Operators of server rooms need a floor-standing air conditioner that keeps a room at a steady temperature and humidity, day and night. It draws warm air in at the top and blows cooled air into the void under a raised floor. Its heat goes to an outdoor condenser already on site. Rooms are refitted while in use, so the unit arrives whole and goes end first through a doorway. Other cabinets may stand against both its ends. A standby unit covers repairs, but one failed compressor must not stop cooling. Technicians read the controls with the front open and the unit running. Water quality varies from soft to very hard.

We expect to build 1,000 a year.

Given connections: 460 V, three-phase, 60 Hz, by a 24 mm cable through the floor; R-407C at up to 21.7 bar, in copper lines of 1-1/8 in (hot gas) and 7/8 in (liquid); 1/4 in water feed; 1/2 in drain. Filters are the customer's stock size, 20 x 20 x 4 in (495 x 495 x 95 mm).

| Need | Target or limit |
|---|---|
| Server heat removed, return air at 24 °C, after the unit's own fan heat | at least 60 kW |
| The same with one compressor out | at least 25 kW |
| Rewarming of dried air | at least 20 kW, in steps of at most 10 kW |
| Moisture added | at least 8 kg/h |
| Power drawn | at most 55 kW |
| Length x depth x height, over everything | 2,750 x 1,050 x 2,150 mm |
| Mass | at most 1,000 kg |
| Burst pressure of refrigerant parts | at least 65 bar |
| Panel over the controls | opens with at most 100 N, stays open unaided |
| Front open, unit running | nothing above 50 V within reach |
| Filter change | no tools |
| Replacement of wearing and electrical parts | from front or top |
| Works cost | 15,000 US dollars |

# The design

**How much air, and where the coil goes**

The fan's heat lands in the air I am cooling, so 60 kW net needs more than 60 kW at the coil. A 7.5 kW motor draws about 8.5 kW. I plan for 5.3 m³/s cooled by 12 K: 5.3 x 1.2 x 1.005 x 12 = 77 kW, or 68 kW net. With one of two equal circuits out, 38 - 8.5 leaves about 30 kW. So there are two complete circuits, each with its own compressor and half the coil. Each compressor also has an unloader, for lighter loads.

A coil that dries air should see less than about 3 m/s, or the air carries water off it. A flat coil at the limits of length and depth would offer about 2.27 x 0.92 = 2.09 m², but it would drip straight into the leaving air, and a pan beneath would block that air. Two slabs leaning together at 24° from vertical give 6 cores x 0.56 x 0.57 m = 1.92 m², so 2.8 m/s, with a drain pan under each foot. The price is a throat only 364 mm wide between the pans, where the air reaches 8 m/s.

The filters can't lie flat either. Even at the size limits, the top opening takes one row of four, at 5.4 m/s. A V with sides at 67° takes eight, at 2.7 m/s. They rest in the V and lift out by hand.

**A coil for the money**

The cost aim steers me from copper tube to an all-aluminium brazed coil. Flat multiport tubes, 50 x 2 mm, rise between 60 mm headers, with folded fins at 1.25 mm pitch between them. The fins offer 270 x 457 x 2 x 10.5 x 50 mm² = 130 m². With refrigerant boiling at 7 °C the mean temperature difference is 12 / ln(17/5) = 9.8 K, so the coil must pass 7.9 kW/K, or 60 W/m²K over the fins. That is reasonable, but needs a test.

Our furnace takes 600 mm across, so each slab is three cores of 584.5 mm, TIG welded header to header. That makes sixteen ring welds to leak test, counting the caps, besides the pipes' own welds. A pipe with 33 orifices runs through each lower header to share out the liquid. Crimped connectors join aluminium to copper, over the drain pans or the drip roof that sheds into them.

At 65 bar the 2.4 mm header wall carries 6.5 x 55.2 / 4.8 = 75 MPa, or 90 MPa between the tube slots. Soft 3003 breaks at about 110 MPa, so this margin is thin.

**Moving the air**

Two double-inlet blowers stand under the coil. Their four 320 mm inlets pass the air at 16.5 m/s; a single blower of this size would need 33 m/s. One larger blower could use up the spare height instead, but it would draw mostly on the middle of a 1.75 m coil.

Driving the 384 mm wheels directly at the motor's 1,750 rpm would take eight times the power of half that speed. Electronically controlled fans would avoid belts, but the cost aim favours one standard motor. Sheaves of 140 and 280 mm pitch diameter give 875 rpm, and three B-section belts share 7,500 / 12.8 = 585 N. The fan sheave sits outside the bearing, so belts change without drawing the shaft.

The shaft is 35 mm C45. With two 7 kg wheels on a 1,260 mm span it sags about 0.4 mm, which puts its whirling speed near 1,900 rpm on stiff bearings. At 25 mm it would sag three times as far and whirl at about 1,100 rpm, a thin margin over the running speed.

**The narrow bay**

The compressors stand one above the other in a 330 mm bay at the left, behind a galvanised bulkhead. Side by side they need another 380 mm with posts, and the length limit leaves 260. Scroll compressors fit the bay. The upper one weighs 62 kg and stands on a shelf at 1,200 mm, so changing it needs a lifting table. Driers, sight glasses and solenoid valves hang in line on the bulkhead.

**Humidity**

An electrode boiler depends on the water's conductivity, which I can't count on. Six 1.6 kW infrared lamps over a stainless pan work with any water. They would boil off 9.6 / 0.73 = 13 kg/h without losses; I expect 10. A pull-out standpipe empties the pan. Three 8.7 kW elements between the coil's feet rewarm the air.

All loads together would draw 66 kW. The controller must therefore allow reheat with only one compressor and no humidifier: 26.1 + 11 + 8.5 = 46 kW. I allow 48 with controls and pump.

**Opening the front while it runs**

The electric box lies behind the upper front panel. Its 460 V side has its own cover, which the isolator's handle locks while on; the 24 V controls stand beside it, behind a divider. With the isolator off, its supply terminals remain live behind shrouds.

The panel is 2,079 x 637 mm and weighs about 16 kg. Hinged along the top, it gives 50 N m, or 50 / 0.637 = 78 N at its lower edge. A 14 mm bar then slides through the hinge rail and holds it level. The bar is at one end, so a closed rib carries the panel's twist to it. Quarter-turn studs close the front panels.

Behind the lower panels lie the lamp holders, belts and blower inlets, so a panel taken off a running unit would bare both live and moving parts. Each lower panel therefore holds in a plunger switch in the rail behind its top edge. The three are wired in series, and as any panel comes off they drop out all seven contactors. The belts and wheels coast on, so three fixed guards of 1 mm sheet stand behind the panels, each with two tongues in the base deck and two screws in the rail above. Grilles on the inlets would stand in air at 16.5 m/s; the guards are out of its way. The lower panels' foam is 19 mm thick, against 25 elsewhere, which leaves room for the screws' heads.

**Making a thousand**

The frames are welded from 50 x 25 x 2 tube, main frame and bay separately, and joined by four M8 bolts. At this volume most sheet parts are laser cut and folded, with no dies: 1 mm DC01 for panels, stainless 304 for wet parts, galvanised sheet for blowers. Dies and forming rolls pay only where counts multiply: 18,000 stamped panel hooks, 72,000 roll-formed blades and 270,000 roll-formed fins a year. Most visible trim is moulded ABS, with draft. Sheaves are sand cast, then turned. Compressors, motor, multiport tube, valves, lamps, heaters, pump and switchgear are bought.

Assembly runs from the floor up: frames; blowers, motor and belts; the coil with its pans; bulkhead and bay; compressors and lines, leak tested before insulating; humidifier, pump and drains; electrics; then guards, panels and filters.

**Check against the brief**

- Net cooling: 68 kW calculated; to be tested, as airflow and coil transfer are estimates.
- One compressor out: about 30 kW; to be tested.
- Rewarming: met, 26.1 kW in steps of 8.7.
- Moisture: 10 kg/h expected; to be tested, with very hard water too. Its scale stays in the pan, and how often that must be cleared is still to be found.
- Power: 48 kW, if the controller's lockout holds; to be tested.
- Size: met, 2,490 x 922 x 1,931 mm, measured over the display and the hinge stops.
- Mass: met at my working figure of 870 kg.
- Burst pressure: to be tested, headers first.
- Panel: 78 N calculated; force to be tested. The bar holds it: it bears 49 mm behind the hinge, so 50 x 85 / 49 = 87 N m bends it at 320 MPa, and even soft 42CrMo4 yields above 400.
- Live parts: to be tested with a finger probe. The switchgear is covered and interlocked, and each lower panel's switch drops out all seven contactors as it comes off. Fixed guards then still cover the lamp holders, belts and blower inlets, and the condensate pump, which has no contactor and stays live. The left panel has no switch; behind it the compressors stay live, inside their terminal boxes.
- Filters: met, no tools.
- Access: missed for the reheat elements and their cut-out, which draw out through the right end, the elements by 1.8 m. A neighbour there must move. Before release, the elements and cut-out must move below the coil deck, clear of the slabs and pans, and come out at the front with the humidifier off; that way out is still to be tried. The model doesn't have this change yet: it still draws the elements and cut-out out through the right end. Belts, motor, lamps, boards and compressors come out at the front. For the shaft's bearings, and the driers behind the lower compressor, a way out to the front must be worked out before release.
- Cost: not costed; materials, bought parts and shop hours must be added up against the 15,000 dollars before release. The aluminium coil, single belt-drive motor and die-free sheet work serve it.

One more risk is water. The slabs' inner faces overhang the throat, and the fin gaps are narrow, so condensate must cling to the coil all the way down to the pans. I test carry-over at full airflow before anything else.

design.py (build123d, millimetres) builds the pieces and their assembly, and ends with product, the parts list, where each made piece names the folder of its shop programs. Its other words: bodies: what moves as one, the first standing still; joins: how the copies of a body hold; joints: a tree, each at 0 in the pose drawn; stops: copies that meet at the end of a range; couples: gears, screws, belts and cables; followers: pushed along until they touch; cables: drawn only; order: each copy with the way it comes from, and how far; show: about six seconds of the product at work; pushed: stays until it is moved on; yearly: how many are made in a year; spec: the ratings, loads, sizes and flows of such a product; tools: tool points with their payload. Part 1 of 4:

FILE: design.py
"""Downflow computer room air conditioner, 22 tons: two refrigerant circuits, belt-driven blowers, reheat and humidifier."""

import math

from build123d import *


# Cabinet
W, D, H = 2490, 889, 1930
SKIN, PANEL, FOAM, GAP = 1, 26, 25, 7  # panel sheet, panel depth, insulation, seam
SHEET, EDGE_R = 1.5, 3  # box, rails and decks; inside radius of the panels' edges and other long bends
SILL, TOP = 32, 1921  # panels' lower edge, frame's top
LEFT_W, LOWER_W, LOWER_TOP, UPPER_Z = 404, 748, 1272, 1284
UPPER_W, UPPER_H = W - LEFT_W - GAP, TOP - UPPER_Z
MIDDLE_W, LOWER_H = UPPER_W - 2 * (LOWER_W + GAP), LOWER_TOP - SILL
UPPER_X = W - UPPER_W / 2
LIP, LIP_Y = 34, 22.5  # set-back lip of the lower panels
GASKET, LIP_GASKET = (10, 12), (3.5, 6)  # foam, squeezed by 30% in the seams and behind the lower panels' lips
REAR_W, END_W, BACK_H = 825.5, D - 2 * PANEL, TOP + SKIN - SILL
INSET, LEFT_INSET, HUNG_INSET = 70, 76, 150  # fasteners from the panels' edges
LOWER_STUD_Z, UPPER_STUD_Z, LEFT_STUD_Z = 1290, 1334, 1887
HOOK_W, HOOK_OUT, HOOK_SEAT, HOOK_HOLE = 30, 18, 12.5, 6

# Frames, of 50 x 25 tube
NARROW, WIDE, WALL = 25, 50, 2
BAY_W = 330  # compressor bay, between its posts
BULKHEAD_X = PANEL + 2 * NARROW + BAY_W
POST_X = (PANEL + NARROW / 2, BULKHEAD_X - NARROW / 2, BULKHEAD_X + SKIN + NARROW / 2, W - PANEL - NARROW / 2)
POST_Y, RAIL_Y = (PANEL + WIDE / 2, D - PANEL - WIDE / 2), (PANEL + NARROW / 2, D - PANEL - NARROW / 2)
BAY_X, MAIN_X, MAIN_W = (POST_X[0] + POST_X[1]) / 2, (POST_X[2] + POST_X[3]) / 2, POST_X[3] - POST_X[2] - NARROW
END_RAIL, CROSS_RAIL = END_W - 2 * WIDE, END_W - 2 * NARROW
DECK_T, BAY_T, MID_Z, SHELF_Z, SHELF_D, SHELF_H = 2, 3, 720, 1200, 319, 40
DECK_Z, COIL_Z = WIDE + DECK_T, MID_Z + SHEET
FRAME_BOLT_Z, SLEEVE_D = (400, 1100), 16
GUARD_H, GUARD_BACK, HEAD_ROOM = MID_Z - DECK_Z - 10, 29, 6  # fixed guards behind the lower panels, and room for their screws' heads
PLUNGER = (12, 28)  # the panel switches' hole and depth

# Fasteners
PILOT, CLEAR = 3.7, 5.3  # for tapping screws 4.8
BOSS_PILOT, BOSS_CLEAR = 2.3, 3.2  # for tapping screws 2.9
CLINCH = {4: (5.4, 7.9), 5: (6.4, 8.7)}  # self-clinching nuts: shank, body
STUD_D, STUD_HEAD, STUD_HOLE, STUD_LUG = 9.5, 16, 10, 6.5
SPRING_HOLE, SPRING_WIRE, SPRING_RISE, RIVET_PITCH = 14, 2, 6.5, 28
HEX = {6: (10, 4, 5.2), 8: (13, 5.3, 6.8), 10: (16, 6.4, 8.4), 12: (18, 7.5, 10.8), 14: (21, 8.8, 12.8)}  # across flats, head, nut

# Electric box and its covers
LATCH_Z, LATCH_H, BAY_LATCH_H = 1362, 100, 60  # top and height of the latch rail
LANCE, LANCE_X, LANCE_Z = (28, 9, 4), 610, 1318
BOX_Y, DIVIDER_X = 193, 1968
COVER_W, COVER_H = 1510, 528
MAGNET, MAGNET_Z, COVER_RIB, COVER_RIB_Z = (20, 25), 1720, (COVER_W - 5, 100, 24), 1815
HINGE_L, COVER_HINGE_L, LEAF, KNUCKLE, HINGE_R = 1915, 1500, 18, 25.4, 3
SWITCH_X, SWITCH_Z, SWITCH_FACE, SWITCH_PITCH = 518, 1628, 100, 84
PLATE_X, PLATE_W, PLATE_H, PLATE_T = 598, 278, 240, 2
SWITCH_BODY, SHAFT_PIN_Z = (70, 100, 75), -12
STAY_X, STAY_D, STAY_L, STAY_TRAVEL, GUIDE_W, GUIDE_L = 444.5, 14, 379, 84, 21, 265
STAY_Y, STAY_Z = PANEL + HINGE_R + NARROW / 2, TOP - NARROW - 2  # with the panel raised, the bar lines up with the hinge rail
STAY_PATH = [(0, 0, 0), (0, 0, -STAY_L), (0, 60, -STAY_L)]
LIFT, DROP, STOP, SPINE, RIB, RIB_Z = 168.5, 165, (NARROW, 30, 10), (8, 20, 510), (1600, 60, 20), 1420  # degrees that upper panel and cover open
RIB_X = STAY_X - GUIDE_W / 2
BOARD_W, BOARD_H, BOARD_T, STANDOFF = 300, 196, 1.6, 12
BOARD_HOLES = [(x, y) for x in (-143, 0, 143) for y in (-91, 0, 91)] + [(53, -86)]
OUTPUT_PLUGS, BUS_PLUGS = [(-141, y) for y in (-66, -24, 24, 66)], [(16, 88), (126, 88)]
SENSOR_PLUG, TRIP_PLUG, SUPPLY_PLUG = (26, -89), (80, -89), (128, -89)
# Foot-mounted devices: width, height, depth
CONTACTOR, OVERLOAD, FUSE_BLOCK, POWER_BLOCK, SUPPLY, EARTH_BAR = (55, 80, 85), (55, 50, 70), (75, 85, 55), (90, 100, 70), (100, 95, 90), (70, 16, 14)
STRIP, SMALL_STRIP, AIR_SWITCH, NETWORK_BOX, RELAY, LIMIT = (88, 34, 18), (26, 32, 18), (98, 98, 45), (80, 98, 30), (40, 48, 40), (24, 24, 20)
FOOT, EAR, SENSOR, SENSOR_X = 3, 7, (50, 60, 25), 2060
LOADS = 7  # two compressors, fan, humidifier, three reheat stages

# Display, surround and badges
DISPLAY_X, DISPLAY_Z, OVAL, EYE, EYE_Y = 2252, 1622, (170, 118), (163, 58), 12
SHELL, DRAFT, BEZEL_H, COAT = 2.5, 1.5, 20, 0.1  # the trim stands on the panels' coat
BEZEL = [(0, *OVAL, 0), (5, OVAL[0] - 0.5, OVAL[1] - 1, 0), (13, OVAL[0] - 3, 96, 4), (BEZEL_H, EYE[0] + 1, EYE[1] + 1, EYE_Y)]
CAP = [(0, *EYE, 0), (3.5, EYE[0] - 0.5, EYE[1] - 0.5, 0), (8.2, 132, 42, 0), (12, 78, 16, 0)]
FACE, FACE_Y, APRON, SCREEN, SCREEN_Z = (164, 171), -5.5, 13, (72, 42), 24.5
KEYS = [(-50, -68), (-19, -56), (-19, -68), (-19, -80), (5, -68), (26, -56), (26, -68), (26, -80), (47, -68)]
KEY, KEYPAD, KEYPAD_AT = (6, 4), (114, 38), (-1.5, -68)
KEY_BOARD, KEY_BOARD_Y, KEY_BOARD_Z = (134, 146), -15, 2.5
KEYPAD_H = APRON - 2 - KEY_BOARD_Z - BOARD_T
KEY_BOARD_HOLES, KEY_BOARD_PLUG, SCREEN_PLUG = [(-62.5, -66), (62.5, -66), (0, -42), (-60, 50), (60, 50)], (62, 0), (0, 53)
LCD_HOLES, LCD_Z = [(x, EYE_Y + y) for x in (-44, 44) for y in (-32.5, 32.5)], 14  # 128 x 64 module, 88 x 65
BEZEL_BOSSES = [(x, y) for x in (-110, 110) for y in (-55, 68)]
FACE_BOSSES = [(x, y) for x in (-73.5, 73.5) for y in (-80, 69)]
CAP_BOSSES = [(97, -13), (97, 13)]
SURROUND_BOSSES = [(x, y) for x in (-59, 59) for y in (-59, 59)]
BADGE, BADGE_RIM, BADGE_X, BADGE_Z, NAMEPLATE, NAMEPLATE_Z = (105, 85), 6, 148, 1807, (118, 47), 1788

# Blowers and drive
AXIS_Y, FAN_UP, BLOWER_X, BEARING_X = 470, 300, (898, 1652), (645, 1905)
SCROLL = [(330, -FAN_UP), (330, 290), (-250, 290), (-250, -210), (20, -210), (-70, -FAN_UP)]
SCROLL_W, SCROLL_FOOT, INLET_D, INLET_PCD = 430, 35, 394, 418
INLET = [(160, -38), (164, -38), (169, 0), (220, 0)]  # from the throat, as wide as the wheel's eye, to the flange's rim
INLET_R = [2, 26]
WHEEL_D, WHEEL_EYE, WHEEL_W, BLADES, BLADE_AT = 384, 320, 338, 36, (179, 6)
BLADE, BLADE_R = [(-16, 0), (0, 0), (9, -17)], 11.5
BORE, SHAFT_D, SHAFT_X = 35, 34.96, (BEARING_X[0] - 30, 2035)
HUB_D, HUB_L, HUB_SPIGOT, HUB_PCD = 75, 50, 46, 60
KEY_W, KEY_H, KEY_L, KEY_SINK, KEYWAY = 10, 8, 50, 5, 20.8  # DIN 6885
BEARING_H, BEARING_BOLTS, BEARING_FOOT, STAND_T = 47.6, 127, 18, 8  # UCP207
MOTOR_H, MOTOR_FEET, MOTOR_BA, MOTOR_FOOT, MOTOR_SHAFT = 133.4, (178, 216), 89, 18, 34.92  # NEMA 215T
FAN_SEAT, MOTOR_SEAT = (BORE, KEY_W, KEYWAY), (34.93, 7.94, 21.1)  # bore, keyway's width and floor; the motor's is 1-3/8 x 5/16 in, ANSI B17.1
KEY_TOP, MOTOR_KEY_TOP = BORE / 2 - KEY_SINK + KEY_H, 21
BASE_H, BASE_T, BASE_Y, TAKE_UP, LUG_Y, LUG_T, TENSION_L = 50, 4, (-160, 205), 30, 162, 10, 90
MOTOR_PD, FAN_PD, BELT_C = 140, 280, 266  # pitch diameters; centres for belts of 1210
BELTS, BELT_PITCH, BELT_W, BELT_H, BELT_OUT, GROOVE = 3, 19, 17, 11, 4.2, 15  # section B
GROOVE_Z = [(k - (BELTS - 1) / 2) * BELT_PITCH for k in range(BELTS)]
FLANK, MOTOR_FLANK = (math.tan(math.radians(angle / 2)) for angle in (38, 34))  # grooves to ISO 4183
RIM_W, RIM_T, WEB, BOSS_D, BOSS_L = 63, 22, 14, 70, 20
FAN_Z, MOTOR_Z, BELT_X = DECK_Z + FAN_UP, DECK_Z + BASE_H + MOTOR_H, SHAFT_X[1] - 2 - BOSS_L - RIM_W / 2
MOTOR_Y = AXIS_Y - math.sqrt(BELT_C**2 - (FAN_Z - MOTOR_Z) ** 2)
KEY_X = (*[x + HUB_L / 2 for x in BLOWER_X], BELT_X + BOSS_L / 2)

# Coil: flat tubes that rise from a lower to an upper header, with folded fins between them, all aluminium and furnace brazed
TUBE_W, TUBE_T, TUBES, TUBE_IN = 50, 2, 44, 9  # tubes in a core; their ends from the headers' axes
PORT, PORT_PITCH, PORTS = (1.2, 2.6), 3.1, 16
FIN_T, FIN_H, FIN_PITCH, FOLDS = 0.1, 10.5, 1.25, 457  # 20 fins an inch
HEADER_D, HEADER_WALL, CAP_T, CAP_OFF = 60, 2.4, 6, 10  # the pipes enter the caps below their middle, so that the oil drains
SLOT, SIDE_W, SIDE_T = (TUBE_T + 0.1, TUBE_W + 0.1), 12, 1.5
TUBE_PITCH, FIN_L = FIN_H + TUBE_T, (FOLDS - 1) * FIN_PITCH
CORE_W, CORE_H, CORES = TUBES * TUBE_PITCH + FIN_H + 2 * SIDE_W, FIN_L + HEADER_D + 4, 3  # three cores make a slab, as the furnace takes 600 across
LEAN, COIL_X, COIL_L, TUBE_SHEET = 24, 602, CORES * CORE_W, 2
SIN, COS = math.sin(math.radians(LEAN)), math.cos(math.radians(LEAN))
SLAB_FOOT, VALVE_AT, SUCTION_AT = (334, 56), (108, 347), (315, 157)  # from the coil's middle plane, and above its deck
APEX = (SLAB_FOOT[0] - CORE_H * SIN, SLAB_FOOT[1] + CORE_H * COS)
JOINT_X, CONNECTOR_L, PIPE_WALL, ORIFICE, ORIFICES = 484, 40, 1.5, 2, 33
THROAT, RIDGE_W, RIDGE_H, RIDGE_Z = 182, 2 * APEX[0] - HEADER_D - 1, 18, APEX[1] - 9
PAN_W, PAN_H, PAN_L, PAN_T, PAN_OFF, DRAIN_X, DRAIN_D, DRAIN_L = 178, 68, 2000, 1.2, 277, 525, 19, 32
FALL, PAN_BOLTS, PAN_FOOT = 0.6, PAN_L - 26, (10, 6, 20.75)  # degrees that the pans fall to their drains
PAN_RISE = PAN_L * math.sin(math.radians(FALL))
ROOF_L, CREST, ROOF_TAB = (150, 46), (30, 128), (32, 24)  # left and right; half width and height; width and height
HEATER_PITCH, HEATER_Z, HEATER_D, HEATER_LEGS, HEATER_BOLTS = 105, 62, 12, 40, 72
LIMIT_Z, STEM = 100, (8, 250)
FILTER, FILTERS, RACK_L, RACK_SLOPE = (495, 495, 95), 4, 535, 67  # 20 x 20 x 4 in nominal, four on each side of a V

# Refrigerant circuits
GAS_D, GAS_WALL, LIQUID_D, LIQUID_WALL = 28.6, 1.3, 22.2, 1.2  # 1-1/8 and 7/8 in copper, ASTM B280
COMPRESSOR_Y, COMPRESSOR_FEET, MOUNT_H = 205, 190.5, 30
SUCTION_PORT, DISCHARGE_PORT, PORT_DEPTH = (175, 330), (150, 460), 20  # behind the compressor's axis, above its foot
LOOP_X, RISER_Y, STUB_Z, STRAP_Z = 75, (650, 720), 150, ((260,), (320, 820, 1320))
STAND_OFF, CUSHION_W, SLEEVE = 45, 40, 9.5  # the hot gas lines' axis from the bulkhead; the cold lines' insulation
PIPE_WAY, FLARE = (120, 470), (11.1, 10)  # floor opening; 7/16-20 UNF port of a 1/4 in flare
DRIER_D, LAP, NIPPLE = 76, 15, 70
VALVE_DROP, SOLENOID_L, GLASS_L, DRIER_L = 50, 150, 110, 240

# Humidifier and pump
HOOD, HOOD_BACK, HOOD_X, HOOD_Y, LAMPS, LAMP_PITCH, LAMP_DROP = (480, 180, 138), 80, 1290, 150, 6, 19, 52
REFLECTOR, REFLECTOR_DROP, BYPASS, BYPASS_Y = (116, 75), 30, (380, 30), -67
BATH_L, BATH_W, BATH_H, BATH_DROP, HANGER_W = 680, 190, 60, 190, 110
STANDPIPE_D, WATER, PLUG_L, AIR_GAP = 14, 35, 14, 40
PUMP = (150, 300, 130)
PUMP_INLETS = [(0, -120), (0, 120), (-45, -120)]

FRONT, REAR, LEFT, RIGHT, UNDER = (90, 0, 0), (90, 180, 0), (90, -90, 0), (90, 90, 0), (180, 0, 0)  # ways that a piece's z faces
UP, DOWN = (Align.CENTER, Align.CENTER, Align.MIN), (Align.CENTER, Align.CENTER, Align.MAX)
CUT, BOTH = Mode.SUBTRACT, (-1, 1)


# ---------------------------------------------------------------- Places


def at(x, y, z, facing=(0, 0, 0)):
    return Location((x, y, z), facing)


def on(homes, spots, z=0, facing=(0, 0, 0)):
    """The same spots on each of the homes."""
    return [home * at(x, y, z, facing) for home in homes for x, y in spots]


def pair(pitch, y=0):
    return [(-pitch / 2, y), (pitch / 2, y)]


def grid(x, y):
    return pair(x, -y / 2) + pair(x, y / 2)


def circle(diameter, count, start=0):
    return [tuple(Vector(diameter / 2, 0).rotate(Axis.Z, start + 360 * k / count))[:2] for k in range(count)]


def beside(side, spot, x):
    """A point in front of (-1) or behind (1) the coil's middle plane."""
    return Vector(x, AXIS_Y + side * spot[0], COIL_Z + spot[1])


def span(side, a, b):
    """Place of a pipe that starts at a, with its x along the coil and its y toward b."""
    return Plane(beside(side, a, JOINT_X), x_dir=(1, 0, 0), z_dir=Vector(1, 0, 0).cross(beside(side, b, 0) - beside(side, a, 0))).location


LEFT_PANEL, UPPER_PANEL = at(LEFT_W / 2, 0, (SILL + H) / 2, FRONT), at(UPPER_X, 0, UPPER_Z + UPPER_H / 2, FRONT)
LOWER_X = (LEFT_W + GAP + LOWER_W / 2, UPPER_X, W - LOWER_W / 2)
LOWER_PANELS = [at(x, 0, SILL + LOWER_H / 2, FRONT) for x in LOWER_X]
END_PANELS = [at(0, D / 2, SILL + BACK_H / 2, LEFT), at(W, D / 2, SILL + BACK_H / 2, RIGHT)]
REAR_PANELS = [at(x, D, SILL + BACK_H / 2, REAR) for x in (REAR_W / 2, W / 2, W - REAR_W / 2)]
PANEL_SCREWS = [home * at(x, BACK_H / 2, -PANEL - NARROW / 2, (-90, 0, 0)) for homes, w in ((END_PANELS, END_W), (REAR_PANELS, REAR_W)) for home in homes for x, _ in pair(w - 2 * HUNG_INSET)]
LEFT_STUDS = [at(x, 0, LEFT_STUD_Z, FRONT) for x in (LEFT_INSET, LEFT_W - LEFT_INSET)]
UPPER_STUDS = [at(UPPER_X + x, 0, UPPER_STUD_Z, FRONT) for x, _ in pair(UPPER_W - 2 * INSET)]
LOWER_STUDS = [at(middle + x, LIP_Y, LOWER_STUD_Z, FRONT) for middle, w in zip(LOWER_X, (LOWER_W, MIDDLE_W, LOWER_W)) for x, _ in pair(w - 2 * INSET)]
STUDS = LEFT_STUDS + UPPER_STUDS + LOWER_STUDS
SPRINGS = [at(stud.position.X, PANEL, stud.position.Z, FRONT) for stud in STUDS]
RIVETS = on(SPRINGS, pair(RIVET_PITCH))
HOOKS = [at(stud.position.X, PANEL, SILL, (0, 0, -90)) for stud in LEFT_STUDS + LOWER_STUDS]
HOOKS += [screw * at(0, -NARROW / 2, -BACK_H, (0, 0, -90)) for screw in PANEL_SCREWS]

HINGE_RAIL, REAR_TOP_RAIL, BAY_TOP_RAIL = at(MAIN_X, POST_Y[0], TOP - NARROW / 2), at(MAIN_X, RAIL_Y[1], TOP - WIDE / 2), at(BAY_X, RAIL_Y[1], TOP - WIDE / 2)
TOP_END_RAILS = [at(x, D / 2, TOP - WIDE / 2) for x in POST_X[::3]]
LATCH_RAIL, BAY_LATCH_RAIL = at(MAIN_X, PANEL, LATCH_Z - LATCH_H / 2, FRONT), at(BAY_X, PANEL, TOP - BAY_LATCH_H / 2, FRONT)
LANCES = [(x + UPPER_X - MAIN_X, LANCE_Z - LATCH_RAIL.position.Z) for x in (-LANCE_X, LANCE_X)]
BASE_DECK, COIL_DECK, BAY_DECK = at(MAIN_X, D / 2, DECK_Z), at(MAIN_X, D / 2, COIL_Z), at(BAY_X, D / 2, WIDE + BAY_T)
BULKHEAD, SHELF = at(BULKHEAD_X, D / 2, TOP / 2, LEFT), at(BAY_X, PANEL + SHELF_D / 2, SHELF_Z)
FRAME_BOLTS = [at(BULKHEAD_X - NARROW, y, z, LEFT) for y in POST_Y for z in FRAME_BOLT_Z]
GUARDS, GUARD_RAIL = [at(x, PANEL, DECK_Z) for x in LOWER_X], at(MAIN_X, RAIL_Y[0], MID_Z - WIDE / 2)
GUARD_SCREWS = [at(stud.position.X, PANEL - SKIN, MID_Z - WIDE / 2, FRONT) for stud in LOWER_STUDS]
GUARD_FEET = [at(stud.position.X, PANEL + GUARD_BACK - SKIN / 2, DECK_Z) for stud in LOWER_STUDS]
PANEL_SWITCHES = [at(x, PANEL, LOWER_STUD_Z, FRONT) for x in LOWER_X]
RACK_SIN, RACK_COS = math.sin(math.radians(RACK_SLOPE)), math.cos(math.radians(RACK_SLOPE))
RACK_W, RACK_FOOT = D - PANEL - NARROW - BOX_Y, (SKIN * RACK_COS + (FILTER[2] + 1) * RACK_SIN, -RACK_L * RACK_SIN)
RACK_TOP = at(MAIN_X, BOX_Y + RACK_W / 2, TOP - 5)
RACKS = [RACK_TOP * Rot(0, 0, turn) * at(0, *RACK_FOOT, (RACK_SLOPE, 0, 0)) for turn in (0, 180)]
FILTER_ROW = [((k - (FILTERS - 1) / 2) * (FILTER[0] + 4), FILTER[1] / 2) for k in range(FILTERS)]

BOX_H = TOP - LATCH_Z + SHEET
DIVIDER_D, DIVIDER_H = BOX_Y - SHEET - EDGE_R - 2 * PANEL, TOP - NARROW - LATCH_Z - 1
BOX, COVER = at(MAIN_X, BOX_Y, TOP - BOX_H / 2, REAR), at(DIVIDER_X - COVER_W / 2, PANEL, LATCH_Z + 2 + COVER_H / 2, FRONT)
DIVIDERS = [at(DIVIDER_X - k * COVER_W, 2 * PANEL, (LATCH_Z + TOP - NARROW - 1) / 2, (0, 180 * k, 0)) for k in (0, 1)]
DIVIDER_GROMMET = at(DIVIDER_X, 110, 1420, RIGHT)
HINGE, COVER_HINGE = at(UPPER_X, PANEL, TOP), at(COVER.position.X, PANEL, LATCH_Z + 1, FRONT) * Rot(0, 0, 180)
HINGE_HOLES = [(300 * k, 11) for k in range(-3, 4)]
HINGE_SCREWS, COVER_SCREWS = on([HINGE], HINGE_HOLES, SHEET), on([COVER_HINGE], HINGE_HOLES[1:-1], SHEET)
SWITCH_PLATE, SWITCH = at(PLATE_X, PANEL - PLATE_T, SWITCH_Z, FRONT), at(SWITCH_X, PANEL - PLATE_T, SWITCH_Z, FRONT)
PLATE_SCREWS, SWITCH_SCREWS = on([SWITCH_PLATE], grid(186, PLATE_H - 20)), on([SWITCH], pair(SWITCH_PITCH), -PLATE_T, UNDER)
STAY, STAY_GUIDE, STAY_HOLE = at(STAY_X, STAY_Y, STAY_Z), at(STAY_X, SKIN, STAY_Z - 5 - GUIDE_L / 2, FRONT), at(STAY_X, PANEL, TOP - NARROW / 2, FRONT)
STAY_PIN = STAY * at(0, 0, DECK_T + 1.5 - 5 - GUIDE_L, LEFT)

DISPLAY, SURROUND, BADGE_AT, NAMEPLATE_AT = (at(x, -COAT, z, FRONT) for x, z in ((DISPLAY_X, DISPLAY_Z), (SWITCH_X, SWITCH_Z), (BADGE_X, BADGE_Z), (DISPLAY_X, NAMEPLATE_Z)))
CAPS = [DISPLAY * at(0, EYE_Y, BEZEL_H, (0, 0, turn)) for turn in (0, 180)]
TRIM_SCREWS = on([DISPLAY], BEZEL_BOSSES + FACE_BOSSES, -SKIN - COAT, UNDER) + on([SURROUND], SURROUND_BOSSES, -SKIN - COAT, UNDER)
DISPLAY_GROMMET = DISPLAY * Pos(73, 0, -COAT)


def wall(x, z):
    """A place on the back of the electric box."""
    return at(x, BOX_Y - SHEET, z, FRONT)


def ears(homes, size):
    return on(homes, pair(size[0] + 2 * EAR), FOOT)


(*FUSE_BLOCKS, PUMP_FUSE_AT), CONTACTORS = ([wall(960 + 120 * k, z) for k in range(count)] for count, z in ((LOADS + 1, 1720), (LOADS, 1530)))
POWER_AT, SUPPLY_AT, EARTH_AT, SWITCH_BODY_AT, OVERLOAD_AT = wall(780, 1790), wall(780, 1500), wall(600, 1420), wall(SWITCH_X, SWITCH_Z), CONTACTORS[2] * Pos(0, -80)
STRIPS, SMALL_STRIP_AT, AIR_SWITCH_AT = [wall(2128, 1843), wall(2128, 1777)], wall(2020, 1843), wall(2135, 1675)
NETWORK_AT, RELAY_AT, BOARD_AT = wall(2375, 1830), wall(2025, 1400), wall(2255, 1474)

DEVICES = [([*FUSE_BLOCKS, PUMP_FUSE_AT], FUSE_BLOCK), (CONTACTORS, CONTACTOR), ([POWER_AT], POWER_BLOCK), ([SUPPLY_AT], SUPPLY), ([EARTH_AT], EARTH_BAR), ([OVERLOAD_AT], OVERLOAD),
           (STRIPS, STRIP), ([SMALL_STRIP_AT], SMALL_STRIP), ([AIR_SWITCH_AT], AIR_SWITCH), ([NETWORK_AT], NETWORK_BOX), ([RELAY_AT], RELAY)]
DEVICE_SCREWS = [screw for homes, size in DEVICES for screw in ears(homes, size)]
DEVICE_SCREWS += on([SWITCH_BODY_AT], [(0, side * (SWITCH_BODY[1] / 2 + EAR)) for side in BOTH], FOOT)
STANDOFFS, SENSOR_AT, SENSOR_GROMMET = on([BOARD_AT], BOARD_HOLES, -SHEET), at(SENSOR_X, BOX_Y, 1470, REAR), wall(SENSOR_X, 1540)
SENSOR_SCREWS = ears([SENSOR_AT], SENSOR)
EARTH_STUDS = [at(2380, SKIN, 1700, REAR), at(620, PANEL + SKIN, 1420, REAR), wall(2398, 1590)]  # upper panel, cover, box
WAY_X, WAY_Y = (600, 1020, 1900, 2060), 90  # cable ways: supply, compressors, other loads, controls
BOX_GROMMETS = [at(x, 130, LATCH_Z) for x in WAY_X]
DECK_GROMMETS = [at(x, PANEL + 2 * NARROW, COIL_Z) for x in (WAY_X[0] - 60, WAY_X[2])]
BULKHEAD_GROMMETS = [at(BULKHEAD_X, 130, z, LEFT) for z in (1110, 1050)]  # power, controls
FLOOR_GROMMETS = [at(1740, WAY_Y, DECK_Z), at(DRAIN_X, 720, DECK_Z)]  # water in and out
GLAND = at(WAY_X[0], WAY_Y, DECK_Z)

BLOWERS = [at(x, AXIS_Y, FAN_Z, RIGHT) for x in BLOWER_X]
BLADE_PLACES = [Rot(0, 0, 360 * k / BLADES) * Pos(*BLADE_AT) for k in range(BLADES)]
INLETS = [blower * Rot(0, turn, 0) * Pos(0, 0, SCROLL_W / 2 + SHEET) for blower in BLOWERS for turn in (180, 0)]
INLET_SCREWS = on(INLETS, circle(INLET_PCD, 4, 45), SKIN)
SCROLL_SCREWS = [at(x + dx, AXIS_Y + y, DECK_Z + SKIN) for x in BLOWER_X for dx in (-180, 180) for y in (SCROLL[0][0] + 22, SCROLL[-1][0] - 22)]
STANDS = [at(x, AXIS_Y, DECK_Z, (0, 0, 90)) for x in BEARING_X]
BEARINGS = [stand * Pos(0, 0, FAN_UP - BEARING_H) for stand in STANDS]
MOTOR = at(SHAFT_X[1], MOTOR_Y, MOTOR_Z, RIGHT)
MOTOR_BASE = at(SHAFT_X[1] + MOTOR_BA + MOTOR_FEET[0] / 2, MOTOR_Y, DECK_Z + BASE_H)
LUG = MOTOR_BASE * at(0, LUG_Y + LUG_T, 12, REAR)
MOTOR_BOLTS, BEARING_BOLT_AT = on([MOTOR_BASE], grid(*MOTOR_FEET)), on(BEARINGS, pair(BEARING_BOLTS))
BEARING_RINGS = [bearing * at(0, 0, BEARING_H, FRONT) for bearing in BEARINGS]
SHEAVES = [at(BELT_X, AXIS_Y, FAN_Z, RIGHT), at(BELT_X, MOTOR_Y, MOTOR_Z, RIGHT)]
BELT = Plane(SHEAVES[1].position, x_dir=SHEAVES[0].position - SHEAVES[1].position, z_dir=(1, 0, 0)).location

TUBE_SHEETS = [at(COIL_X - TUBE_SHEET, AXIS_Y, COIL_Z, LEFT), at(COIL_X + COIL_L + TUBE_SHEET, AXIS_Y, COIL_Z, RIGHT)]
COIL_SCREWS = [sheet * at(x, TUBE_SHEET, 18, (-90, 0, 0)) for sheet in TUBE_SHEETS for x, _ in pair(HEATER_PITCH)]
RIDGE, RIDGE_SCREWS = at(COIL_X + COIL_L / 2, AXIS_Y, COIL_Z + RIDGE_Z, UNDER), on(TUBE_SHEETS, pair(50, RIDGE_Z + 11))
ROOF_SCREWS = on(TUBE_SHEETS, pair(ROOF_TAB[0] / 2, CREST[1] + 15), PAN_T)
HEATERS, LIMIT_AT = on(TUBE_SHEETS[1:], [(k * HEATER_PITCH, HEATER_Z) for k in (-1, 0, 1)]), TUBE_SHEETS[1] * Pos(0, LIMIT_Z)
HEATER_SCREWS = on(HEATERS, pair(HEATER_BOLTS), FOOT) + ears([LIMIT_AT], LIMIT)
SLABS = [Location(beside(side, SLAB_FOOT, COIL_X), (side * LEAN, 0, 0)) for side in BOTH]
CORE_HOMES = on(SLABS, [(k * CORE_W, 0) for k in range(CORES)])
TUBE_X = [SIDE_W + FIN_H + TUBE_T / 2 + k * TUBE_PITCH for k in range(TUBES)]
LEFT_ENDS, RIGHT_ENDS = ([on(SLABS, [(x, 0)], z, (0, 90, 0)) for z in (0, CORE_H)] for x in (-CAP_T, COIL_L))  # of the lower and the upper headers
FEED_AT, OUTLET_AT = ((y + CAP_OFF * SIN, z - CAP_OFF * COS) for y, z in (SLAB_FOOT, APEX))
FEEDS, OUTLETS = [span(side, VALVE_AT, FEED_AT) for side in BOTH], [span(side, SUCTION_AT, OUTLET_AT) for side in BOTH]
FEED_DROP, FEED_L, OUTLET_RISE = math.dist(VALVE_AT, FEED_AT), COIL_X + COIL_L + CAP_T + 3 - JOINT_X, math.dist(SUCTION_AT, OUTLET_AT)
FEED_PATH = [(0, 0, 0), (66, 0, 0), (66, FEED_DROP, 0), (FEED_L, FEED_DROP, 0)]
OUTLET_PATH = [(0, 0, 0), (86, 0, 0), (46, OUTLET_RISE, 0), (COIL_X - JOINT_X, OUTLET_RISE, 0)]
SPRAYS = [at(COIL_X - JOINT_X + (k + 0.5) * COIL_L / ORIFICES, FEED_DROP + LIQUID_D / 2, 0, (-90, 0, 0)) for k in range(ORIFICES)]
PANS = [at(MAIN_X, AXIS_Y + side * PAN_OFF, COIL_Z + PAN_RISE / 2, (0, -FALL, 0)) for side in BOTH]
LOW_PAN_SCREWS, HIGH_PAN_SCREWS = (on(PANS, [spot], PAN_T) for spot in pair(PAN_BOLTS))
PAN_DRAINS = on(PANS, [(DRAIN_X - MAIN_X, 0)], PAN_T)

COMPRESSORS = [at(BAY_X, COMPRESSOR_Y, z + MOUNT_H) for z in (WIDE + BAY_T, SHELF_Z)]
MOUNTS = on(COMPRESSORS, grid(COMPRESSOR_FEET, COMPRESSOR_FEET), -MOUNT_H)
VALVES = [Pos(beside(side, VALVE_AT, BULKHEAD_X - DRIER_D / 2)) for side in BOTH]
SOLENOID_Z = -VALVE_DROP - NIPPLE + 2 * LAP
GLASS_Z = SOLENOID_Z - SOLENOID_L - NIPPLE + 2 * LAP
DRIER_Z = GLASS_Z - GLASS_L - NIPPLE + 2 * LAP
DRIER_STRAPS = [at(BULKHEAD_X, valve.position.Y, valve.position.Z + DRIER_Z - DRIER_L / 2, LEFT) for valve in VALVES]
LINE_STRAPS = [at(BULKHEAD_X, y, z, LEFT) for y, heights in zip(RISER_Y, STRAP_Z) for z in heights]
STRAP_SCREWS = on(DRIER_STRAPS, pair(DRIER_D + 28), SHEET) + on(LINE_STRAPS, pair(CUSHION_W + 28), SHEET)
GAS_GROMMETS, LIQUID_GROMMETS = ([Location(beside(side, spot, BULKHEAD_X), LEFT) for side in BOTH] for spot in (SUCTION_AT, VALVE_AT))
SUCTION = [[beside(side, SUCTION_AT, JOINT_X), beside(side, SUCTION_AT, LOOP_X),
            *[home.position + (x - BAY_X, *SUCTION_PORT) for x in (LOOP_X, BAY_X - 25 + PORT_DEPTH)]] for side, home in zip(BOTH, COMPRESSORS)]
BAY_SLEEVES = [[grommet.position - (2, 0, 0), *line[1:3], line[3] - (PORT_DEPTH, 0, 0)] for grommet, line in zip(GAS_GROMMETS, SUCTION)]
RISER_X = BULKHEAD_X - STAND_OFF
DISCHARGE = [[home.position + (0, DISCHARGE_PORT[0] + 25 - PORT_DEPTH, DISCHARGE_PORT[1]), *[Vector(x, y, home.position.Z + DISCHARGE_PORT[1] + BAY_X - x) for x in (BAY_X, RISER_X)],
              Vector(RISER_X, y, STUB_Z)] for y, home in zip(RISER_Y, COMPRESSORS)]
GAUGE_PORTS = [Pos(0, y, z + 25) for y, z in (SUCTION_PORT, DISCHARGE_PORT)]
LOW_SWITCHES, HIGH_SWITCHES = ([home * port for home in COMPRESSORS] for port in GAUGE_PORTS)

HOOD_AT, BATH = at(HOOD_X, HOOD_Y, MID_Z), at(HOOD_X, HOOD_Y, MID_Z - BATH_DROP)
HOOD_SCREWS = on([HOOD_AT], grid(440, 148), -SHEET, UNDER)
HOLDERS = [HOOD_AT * at(side * HOOD[0] / 2, 0, -LAMP_DROP, way) for side, way in zip(BOTH, (LEFT, RIGHT))]
LAMP_ROW = [((k - (LAMPS - 1) / 2) * LAMP_PITCH, 0) for k in range(LAMPS)]
HOLDER_SCREWS, BATH_SCREWS = on(HOLDERS, pair(126), FOOT), on([HOOD_AT], grid(BATH_L + 32, HANGER_W - 30), -PAN_T, UNDER)
DECK_NUTS = [at(screw.position.X, screw.position.Y, COIL_Z) for screw in HOOD_SCREWS + BATH_SCREWS]
BATH_ENDS = [BATH * at(side * (BATH_L / 2 + PAN_T), 0, 0, way) for side, way in zip(BOTH, (LEFT, RIGHT))]
FLOAT_VALVE, BATH_DRAIN = BATH_ENDS[1] * Pos(0, BATH_H + AIR_GAP), BATH * Pos(40 - BATH_L / 2, 0, PAN_T)  # float and standpipe lie beside the hood, within reach
PUMP_AT = at(DRAIN_X, AXIS_Y, DECK_Z)
PUMP_SCREWS = on([PUMP_AT], [(0, side * (PUMP[1] / 2 + EAR)) for side in BOTH], FOOT)
DRAINS, HOSE_LAP = [Pos(drain.position) for drain in (*PAN_DRAINS, BATH_DRAIN)], 25
HOSE_TOPS = [drain.position - (0, 0, DRAIN_L - HOSE_LAP) for drain in DRAINS]
HOSE_ENDS = [PUMP_AT.position + (x, y, PUMP[2] - 25) for x, y in PUMP_INLETS]
PAN_HOSE = [HOSE_TOPS[0], HOSE_TOPS[0] - (0, 0, 120), HOSE_ENDS[0] + (0, 0, 120), HOSE_ENDS[0]]
BATH_HOSE = [HOSE_TOPS[2], HOSE_TOPS[2] - (0, 0, 110), Vector(HOSE_ENDS[2].X, HOOD_Y, 330), HOSE_ENDS[2] + (0, 0, 130), HOSE_ENDS[2]]


# ---------------------------------------------------------------- Features


def holes(places, d, home=Location(), reach=12):
    """Holes for what stands at these places, in the piece that stands at home."""
    with Locations(*[home.inverse() * place for place in places]):
        Cylinder(d / 2, 2 * reach, mode=CUT)


def bent(points, t, radii=None):
    """Section of sheet t thick to the right of the points; bends have an inside radius of t, or this radius, or these radii."""
    p = [Vector(point) for point in points]
    radii = radii if isinstance(radii, list) else [radii or t] * (len(p) - 2)
    n = [(b - a).normalized().rotate(Axis.Z, -90) for a, b in zip(p, p[1:])]
    middle = [q + (a + b) * (t / 2 / (1 + a.dot(b))) for q, a, b in zip(p, n[:1] + n, n + n[-1:])]
    with BuildSketch() as section:
        with BuildLine():
            FilletPolyline(*middle, radius=[r + t / 2 for r in radii])
        trace(line_width=t)
    return section.sketch


def strip(points, t, width, plane=Plane.XZ, radii=None):
    with BuildPart() as piece:
        with BuildSketch(plane):
            add(bent(points, t, radii))
        extrude(amount=width / 2, both=True)
    return piece.part


def across(size, first, last):
    """A web with a flange at each end; a flange is a depth, or a depth and a lip that turns outward."""
    def edge(side, depth, lip=0):
        return [(side * size / 2, 0), (side * size / 2, -depth), (side * (size / 2 + lip), -depth)][:3 if lip else 2]
    return edge(-1, *first)[::-1] + edge(1, *last)


def tray(w, h, t, depth, low=None, high=None, r=None):
    """A sheet with its face on z = 0 and four flanges behind it, relieved at the corners."""
    relief = 3 * t + 2 * (r or t)
    with BuildPart() as piece:
        add(strip(across(w, [depth], [depth]), t, h - relief, radii=r))
        add(strip(across(h, low or [depth], high or [depth]), t, w - relief, Plane.YZ, r))
    return piece.part


def channel(length, h, t, depth, r=None):
    return strip(across(h, [depth], [depth]), t, length, Plane.YZ, r)


def tube(x, y, z):
    """Frame tube of this overall size."""
    plane, w, h = (Plane.YZ, y, z) if x > WIDE else (Plane.ZX, z, x) if y > WIDE else (Plane.XY, x, y)
    with BuildPart() as piece:
        with BuildSketch(plane):
            RectangleRounded(w, h, 2 * WALL)
            RectangleRounded(w - 2 * WALL, h - 2 * WALL, WALL, mode=CUT)
        extrude(amount=max(x, y, z) / 2, both=True)
    return piece.part


def ring(outside, inside, length, align=UP):
    with BuildPart() as piece:
        Cylinder(outside / 2, length, align=align)
        Hole(inside / 2)
    return piece.part


def pipe(points, d, wall, radius):
    """A bent pipe whose first point is its origin."""
    points = [Vector(point) - Vector(points[0]) for point in points]
    with BuildPart() as piece:
        with BuildLine() as path:
            FilletPolyline(*points, radius=radius)
        with BuildSketch(Plane((0, 0, 0), z_dir=points[1])):
            Circle(d / 2)
            if wall:
                Circle(d / 2 - wall, mode=CUT)
        sweep(path=path.wire())
    return piece.part


def u_bend(d, bore, pitch, leg):
    """Two legs that start at x = 0 and x = pitch and run along z."""
    with BuildPart() as piece:
        with BuildLine(Plane.XZ) as path:
            Line((0, 0), (0, leg))
            ThreePointArc((0, leg), (pitch / 2, leg + math.copysign(pitch / 2, leg)), (pitch, leg))
            Line((pitch, leg), (pitch, 0))
        with BuildSketch():
            Circle(d / 2)
            if bore:
                Circle(bore / 2, mode=CUT)
        sweep(path=path.wire())
    return piece.part


def turned(points):
    with BuildPart() as piece:
        with BuildSketch(Plane.XZ):
            Polygon(*points, align=None)
        revolve(axis=Axis.Z)
    return piece.part


def barrel(w, corner, middle, waist=0):
    """Outline w wide with arched top and bottom; corner and middle are half heights."""
    with BuildSketch() as outline:
        with BuildLine():
            for s in BOTH:
                ThreePointArc((-w / 2, s * corner), (0, s * middle), (w / 2, s * corner))
                ends = (s * w / 2, -corner), (s * w / 2, corner)
                ThreePointArc(ends[0], (s * (w / 2 - waist), 0), ends[1]) if waist else Line(*ends)
        make_face()
    return outline.sketch


def barrels(rows, y=0):
    """A ruled solid through rows of a height and a barrel's sizes."""
    with BuildPart() as piece:
        for z, *sizes in rows:
            with BuildSketch(Plane((0, y, z))):
                add(barrel(*sizes))
        loft(ruled=True)
    return piece.part


def bosses(spots, z, inside, pilot=BOSS_PILOT, deep=9.5):
    """Screw bosses that rise from z into the shell whose middle surface bounds inside."""
    with BuildPart() as posts:
        with Locations(*[(x, y, z) for x, y in spots]):
            Cone(1.3 * pilot, 1.3 * pilot + 0.4, 35, align=UP)
            Cone(pilot / 2, pilot / 2 - 0.1, deep, align=UP, mode=CUT)
        add(inside, mode=Mode.INTERSECT)
    return posts.part


# ---------------------------------------------------------------- Frames


def make_corner_post():
    return tube(NARROW, WIDE, TOP)


def make_joining_post():
    with BuildPart() as post:
        add(tube(NARROW, WIDE, TOP))
        holes([at(0, 0, z - TOP / 2, LEFT) for z in FRAME_BOLT_Z], SLEEVE_D + 0.2, reach=NARROW)
    return post.part


def make_post_sleeve():
    """It keeps the frame bolt from crushing the post."""
    return ring(SLEEVE_D, 10, NARROW, DOWN)


def make_long_rail():
    """All four are alike; the upper front one's holes take the guards' screws."""
    return screw_rail(tube(MAIN_W, NARROW, WIDE), GUARD_SCREWS, GUARD_RAIL)


def make_bay_rail():
    return tube(BAY_W, NARROW, WIDE)


def make_end_rail():
    return tube(NARROW, END_RAIL, WIDE)


def make_cross_rail():
    return tube(NARROW, CROSS_RAIL, WIDE)


def make_shelf_hanger():
    return tube(NARROW, WIDE, TOP - WIDE - SHELF_Z + SHELF_H)


def screw_rail(blank, screws, home):
    with BuildPart() as rail:
        add(blank)
        holes(screws, PILOT, home)
    return rail.part


def make_hinge_rail():
    with BuildPart() as rail:
        add(screw_rail(tube(MAIN_W, WIDE, NARROW), HINGE_SCREWS, HINGE_RAIL))
        holes([STAY_HOLE], STAY_D + 2, HINGE_RAIL, WIDE)
    return rail.part


def make_rear_top_rail():
    return screw_rail(tube(MAIN_W, NARROW, WIDE), PANEL_SCREWS, REAR_TOP_RAIL)

def make_bay_top_rail():
    return screw_rail(make_bay_rail(), PANEL_SCREWS, BAY_TOP_RAIL)


def make_top_end_rail():
    return screw_rail(make_end_rail(), PANEL_SCREWS, TOP_END_RAILS[0])


def make_latch_rail(lanced=True):
    with BuildPart() as rail:
        add(channel(MAIN_W, LATCH_H, SHEET, WIDE, EDGE_R))
        holes(SPRINGS, SPRING_HOLE, LATCH_RAIL)
        holes(RIVETS, 3.2, LATCH_RAIL)
        holes(COVER_SCREWS, PILOT, LATCH_RAIL)
        holes(PANEL_SWITCHES, PLUNGER[0], LATCH_RAIL)
        if lanced:
            long, wide, high = LANCE
            for z, mode in ((0, Mode.ADD), (-SHEET, CUT)):  # two small hoods, open below
                with Locations(*[at(x - long / 2, y + wide / 2, z, FRONT) for x, y in LANCES]):
                    Wedge(long, high, wide, high, wide, long - high, wide, align=Align.MIN, mode=mode)
    return rail.part


def make_bay_latch_rail():
    with BuildPart() as rail:
        add(channel(BAY_W, BAY_LATCH_H, SHEET, WIDE))
        holes(SPRINGS, SPRING_HOLE, BAY_LATCH_RAIL)
        holes(RIVETS, 3.2, BAY_LATCH_RAIL)
    return rail.part

def deck(inside, t):
    """A sheet over a frame's rails, notched round the posts."""
    with BuildPart() as piece:
        Box(inside + 2 * NARROW - 8, END_W - 8, t, align=DOWN)
        with GridLocations(inside + NARROW, END_W - WIDE, 2, 2):
            Box(NARROW + 1, WIDE + 1, 2 * t, mode=CUT)
    return piece.part


def make_base_deck():
    with BuildPart() as piece:
        add(deck(MAIN_W, DECK_T))
        with Locations(*[(x - MAIN_X, AXIS_Y - D / 2 + (SCROLL[0][0] + SCROLL[-1][0]) / 2) for x in BLOWER_X]):
            Box(SCROLL_W - 4, SCROLL[0][0] - SCROLL[-1][0] - 6, 2 * DECK_T, mode=CUT)  # air outlets
        holes(SCROLL_SCREWS + PUMP_SCREWS, PILOT, BASE_DECK)
        holes(FLOOR_GROMMETS, 40, BASE_DECK)
        holes([GLAND], 40.3, BASE_DECK)
        with Locations(*[BASE_DECK.inverse() * foot for foot in GUARD_FEET]):
            Box(28, 4, 4 * DECK_T, mode=CUT)  # for the guards' tongues
    return piece.part


def bypass_slot(home):
    """Filtered air is drawn through it, round the humidifier's reflector and over the water."""
    with Locations(home.inverse() * HOOD_AT * Pos(0, BYPASS_Y)):
        Box(*BYPASS, 4 * SHEET, mode=CUT)


def at_deck(places):
    """Where the axes of what stands in the sloping pans meet the coil deck."""
    return [Pos((place * Pos(0, 0, COIL_Z - place.position.Z)).position) for place in places]


def make_coil_deck():
    with BuildPart() as piece:
        add(deck(MAIN_W, SHEET))
        with Locations(COIL_DECK.inverse() * Pos(COIL_X + COIL_L / 2, AXIS_Y, COIL_Z)):
            Box(COIL_L - 4, 2 * THROAT, 2 * SHEET, mode=CUT)
        bypass_slot(COIL_DECK)
        holes(COIL_SCREWS + at_deck(LOW_PAN_SCREWS + HIGH_PAN_SCREWS), PILOT, COIL_DECK)
        holes(DECK_NUTS, CLINCH[5][0], COIL_DECK)
        holes(at_deck(PAN_DRAINS), 28, COIL_DECK)
        holes(DECK_GROMMETS, 40, COIL_DECK)
    return piece.part


def make_bay_deck():
    with BuildPart() as piece:
        add(deck(BAY_W, BAY_T))
        with Locations(((BAY_W - PIPE_WAY[0]) / 2, 128)):
            Box(*PIPE_WAY, 2 * BAY_T, mode=CUT)  # the site's four pipes come straight up here
        holes(MOUNTS, 9, BAY_DECK)
    return piece.part


def make_shelf():
    with BuildPart() as shelf:
        add(tray(BAY_W, SHELF_D, BAY_T, SHELF_H))
        holes(MOUNTS, 9, SHELF)
    return shelf.part


def make_bay_lid():
    return tray(BAY_W, END_W - WIDE - NARROW, SKIN, 20)


def make_bulkhead():
    with BuildPart() as piece:
        Box(END_W, TOP, SKIN, align=DOWN)
        holes(FRAME_BOLTS, 9, BULKHEAD, 2 * NARROW)
        holes(STRAP_SCREWS, CLINCH[5][0], BULKHEAD)
        holes(GAS_GROMMETS + LIQUID_GROMMETS + BULKHEAD_GROMMETS, 40, BULKHEAD)
    return piece.part


def make_filter_rack():
    """One side of the V: a ledge, the slope that the air presses the filters on, and a flange."""
    flange = RACK_W / 2 - RACK_FOOT[0] - RACK_L * RACK_COS
    with BuildPart() as rack:
        add(strip([(0, FILTER[2] + 1), (0, 0), (RACK_L, 0), (RACK_L + flange * RACK_COS, -flange * RACK_SIN)], SKIN, MAIN_W - 2 * SKIN, Plane.YZ, EDGE_R))
        with Locations(*FILTER_ROW):
            Box(FILTER[0] - 30, FILTER[1] - 30, 2 * SKIN, mode=CUT)
    return rack.part


def make_rack_end():
    half = [(RACK_FOOT[0] + 5, RACK_FOOT[1] - 1), (RACK_W / 2 - 1, -40), (RACK_W / 2 - 1, 0)]
    with BuildPart() as end:
        with BuildSketch():
            Polygon(*half, *[(-x, y) for x, y in half[::-1]], align=None)
        extrude(amount=-SKIN)
    return end.part


def guard(w, home):
    """Fixed guard behind a lower panel w wide: its foot stands on the base deck, with two tongues through it, and its top is screwed to the rail."""
    with BuildPart() as piece:
        add(strip([(0, GUARD_H), (0, 8), (GUARD_BACK, 8), (GUARD_BACK, 0)], SKIN, w - 110, Plane.YZ))
        with Locations((0, -SKIN / 2, 12)):
            Box(w - 10, SKIN, GUARD_H - 12, align=UP)
        with Locations(*[(x, y, 2) for x, y in pair(w - 2 * INSET, GUARD_BACK - SKIN / 2)]):
            Box(24, SKIN, 12, align=DOWN)
        holes(GUARD_SCREWS, CLEAR, home)
    return piece.part


def make_lower_guard():
    return guard(LOWER_W, GUARDS[0])


def make_middle_guard():
    return guard(MIDDLE_W, GUARDS[1])


def make_hook():
    with BuildPart() as hook:
        add(strip([(HOOK_OUT, 12), (HOOK_OUT, -2), (2, -2), (2, -24)], 2, HOOK_W))
        holes([at(0, 0, -16, RIGHT)], HOOK_HOLE)  # for a plug weld
    return hook.part


# ---------------------------------------------------------------- Panels


def stud_holes(places, home=Location()):
    """A round hole, and under the head a quarter notch that stops the stud's lug."""
    holes(places, STUD_HOLE, home)
    with BuildSketch(*[Plane(home.inverse() * place) for place in places]) as notch:
        Circle(STUD_LUG + 0.2)
        with Locations((-1, -1)):
            Rectangle(STUD_HEAD, STUD_HEAD, align=Align.MIN, mode=Mode.INTERSECT)
    extrude(notch.sketch, amount=-SKIN, mode=CUT)


def hung(w, h, inset, high=None):
    """A panel with two slots in its foot for the hooks."""
    with BuildPart() as panel:
        add(tray(w, h, SKIN, PANEL, high=high, r=EDGE_R))
        with Locations(*[(x, y, -HOOK_SEAT) for x, y in pair(w - 2 * inset, -h / 2)]):
            Box(HOOK_W + 2, 4 * SKIN, 5.5, align=UP, mode=CUT)
    return panel.part


def make_left_panel():
    with BuildPart() as panel:
        add(hung(LEFT_W, H - SILL, LEFT_INSET))
        stud_holes(LEFT_STUDS, LEFT_PANEL)
    return panel.part


def lower_panel(w):
    with BuildPart() as panel:
        add(hung(w, LOWER_H, INSET, [LIP_Y, LIP]))
        stud_holes(on([Location()], pair(w - 2 * INSET, LOWER_STUD_Z - SILL - LOWER_H / 2), -LIP_Y))
    return panel.part


def make_lower_panel():
    return lower_panel(LOWER_W)


def make_middle_panel():
    return lower_panel(MIDDLE_W)


def screwed_panel(w):
    """Its top flange lies on the frame and takes two screws."""
    with BuildPart() as panel:
        add(hung(w, BACK_H, HUNG_INSET, [PANEL + NARROW - 2]))
        with Locations(*[(x, y, -PANEL) for x, y in pair(w, BACK_H / 2)]):
            Box(2 * (WIDE + 5), 4 * SKIN, NARROW, align=DOWN, mode=CUT)
        holes(on([Location()], pair(w - 2 * HUNG_INSET, BACK_H / 2), -PANEL - NARROW / 2, (-90, 0, 0)), CLEAR)
    return panel.part


def make_end_panel():
    return screwed_panel(END_W)


def make_rear_panel():
    return screwed_panel(REAR_W)


def lining(w, h, t=FOAM):
    with BuildPart() as piece:
        with Locations((0, 0, -SKIN)):
            Box(w - 10, h, t, align=DOWN)
    return piece.part


def make_left_lining():
    return lining(LEFT_W, H - SILL - 120)


def make_lower_lining():
    return lining(LOWER_W, LOWER_H - 30, FOAM - HEAD_ROOM)


def make_middle_lining():
    return lining(MIDDLE_W, LOWER_H - 30, FOAM - HEAD_ROOM)


def make_back_lining():
    return lining(REAR_W, BACK_H - 30)


def make_upper_panel():
    with BuildPart() as panel:
        add(tray(UPPER_W, UPPER_H, SKIN, PANEL, low=[15], high=[PANEL - 1], r=EDGE_R))
        with Locations(UPPER_PANEL.inverse() * SURROUND):
            Box(SWITCH_FACE + 4, SWITCH_FACE + 4, 4 * SKIN, mode=CUT)
        stud_holes(UPPER_STUDS, UPPER_PANEL)
        holes(TRIM_SCREWS, BOSS_CLEAR, UPPER_PANEL)
        holes([DISPLAY_GROMMET], 8, UPPER_PANEL)
    return panel.part


def hat(length, wide, high):
    return strip(across(wide, [high - SKIN, 18], [high - SKIN, 18]), SKIN, length, Plane.YZ)


def make_panel_rib():
    """With the panel it makes a closed section, which carries the raised panel's twist to the stay."""
    return hat(*RIB)


def make_panel_spine():
    """Flat bar from the rib to the stay's guide."""
    with BuildPart() as spine:
        Box(*SPINE, align=(Align.MAX, Align.MIN, Align.MAX))
    return spine.part


def make_stay_bar():
    with BuildPart() as bar:
        add(pipe(STAY_PATH, STAY_D, 0, 2 * STAY_D))
        holes([STAY_PIN], 3, STAY)
    return bar.part


def make_stay_guide():
    with BuildPart() as guide:
        add(channel(GUIDE_W, GUIDE_L, DECK_T, STAY_Y - SKIN + GUIDE_W / 2))
        holes([STAY], STAY_D + 0.4, STAY_GUIDE, 2 * GUIDE_L)
    return guide.part


def make_hinge_stop():
    """It lies on a front post; the upper panel's flange meets it when the panel is thrown right up."""
    with BuildPart() as stop:
        with BuildSketch():
            RectangleRounded(*STOP[:2], 2 * WALL)
        extrude(amount=STOP[2])
    return stop.part


# ---------------------------------------------------------------- Display, surround and badges


def dome(rows, inset):
    """A drafted skirt and a smooth crown through ellipses; a row is a height, two half axes and the middle's y."""
    ovals = [Pos(0, y, max(z - inset, 0)) * Face(Wire(Edge.make_ellipse(a - inset, b - inset))) for z, a, b, y in rows]
    with BuildPart() as body:
        loft(ovals[:2])
        loft(ovals[1:])
    return body.part


def bezel_body(inset=0):
    return dome(BEZEL, inset)


def make_display_bezel():
    with BuildPart() as bezel:
        add(bezel_body())
        add(bezel_body(SHELL), mode=CUT)
        add(bosses(BEZEL_BOSSES, 0, bezel_body(SHELL / 2), deep=13))
        with BuildSketch(Plane((0, FACE_Y, 0))):
            RectangleRounded(FACE[0] + 0.6, FACE[1] + 0.6, 12.3)
        extrude(amount=BEZEL_H, mode=CUT)
        holes(on(CAPS, CAP_BOSSES), BOSS_CLEAR, DISPLAY)
    return bezel.part


def cap_body(inset=0):
    with BuildPart() as body:
        add(dome(CAP, inset))
        split(bisect_by=Plane((FACE[0] / 2 + 0.5 + inset, 0, 0), z_dir=(1, 0, -0.03)))
    return body.part


def make_display_cap():
    """One of the two silver covers beside the screen."""
    with BuildPart() as cap:
        add(cap_body())
        add(cap_body(SHELL), mode=CUT)
        add(bosses(CAP_BOSSES, 0, cap_body(SHELL / 2), deep=7.6))
    return cap.part
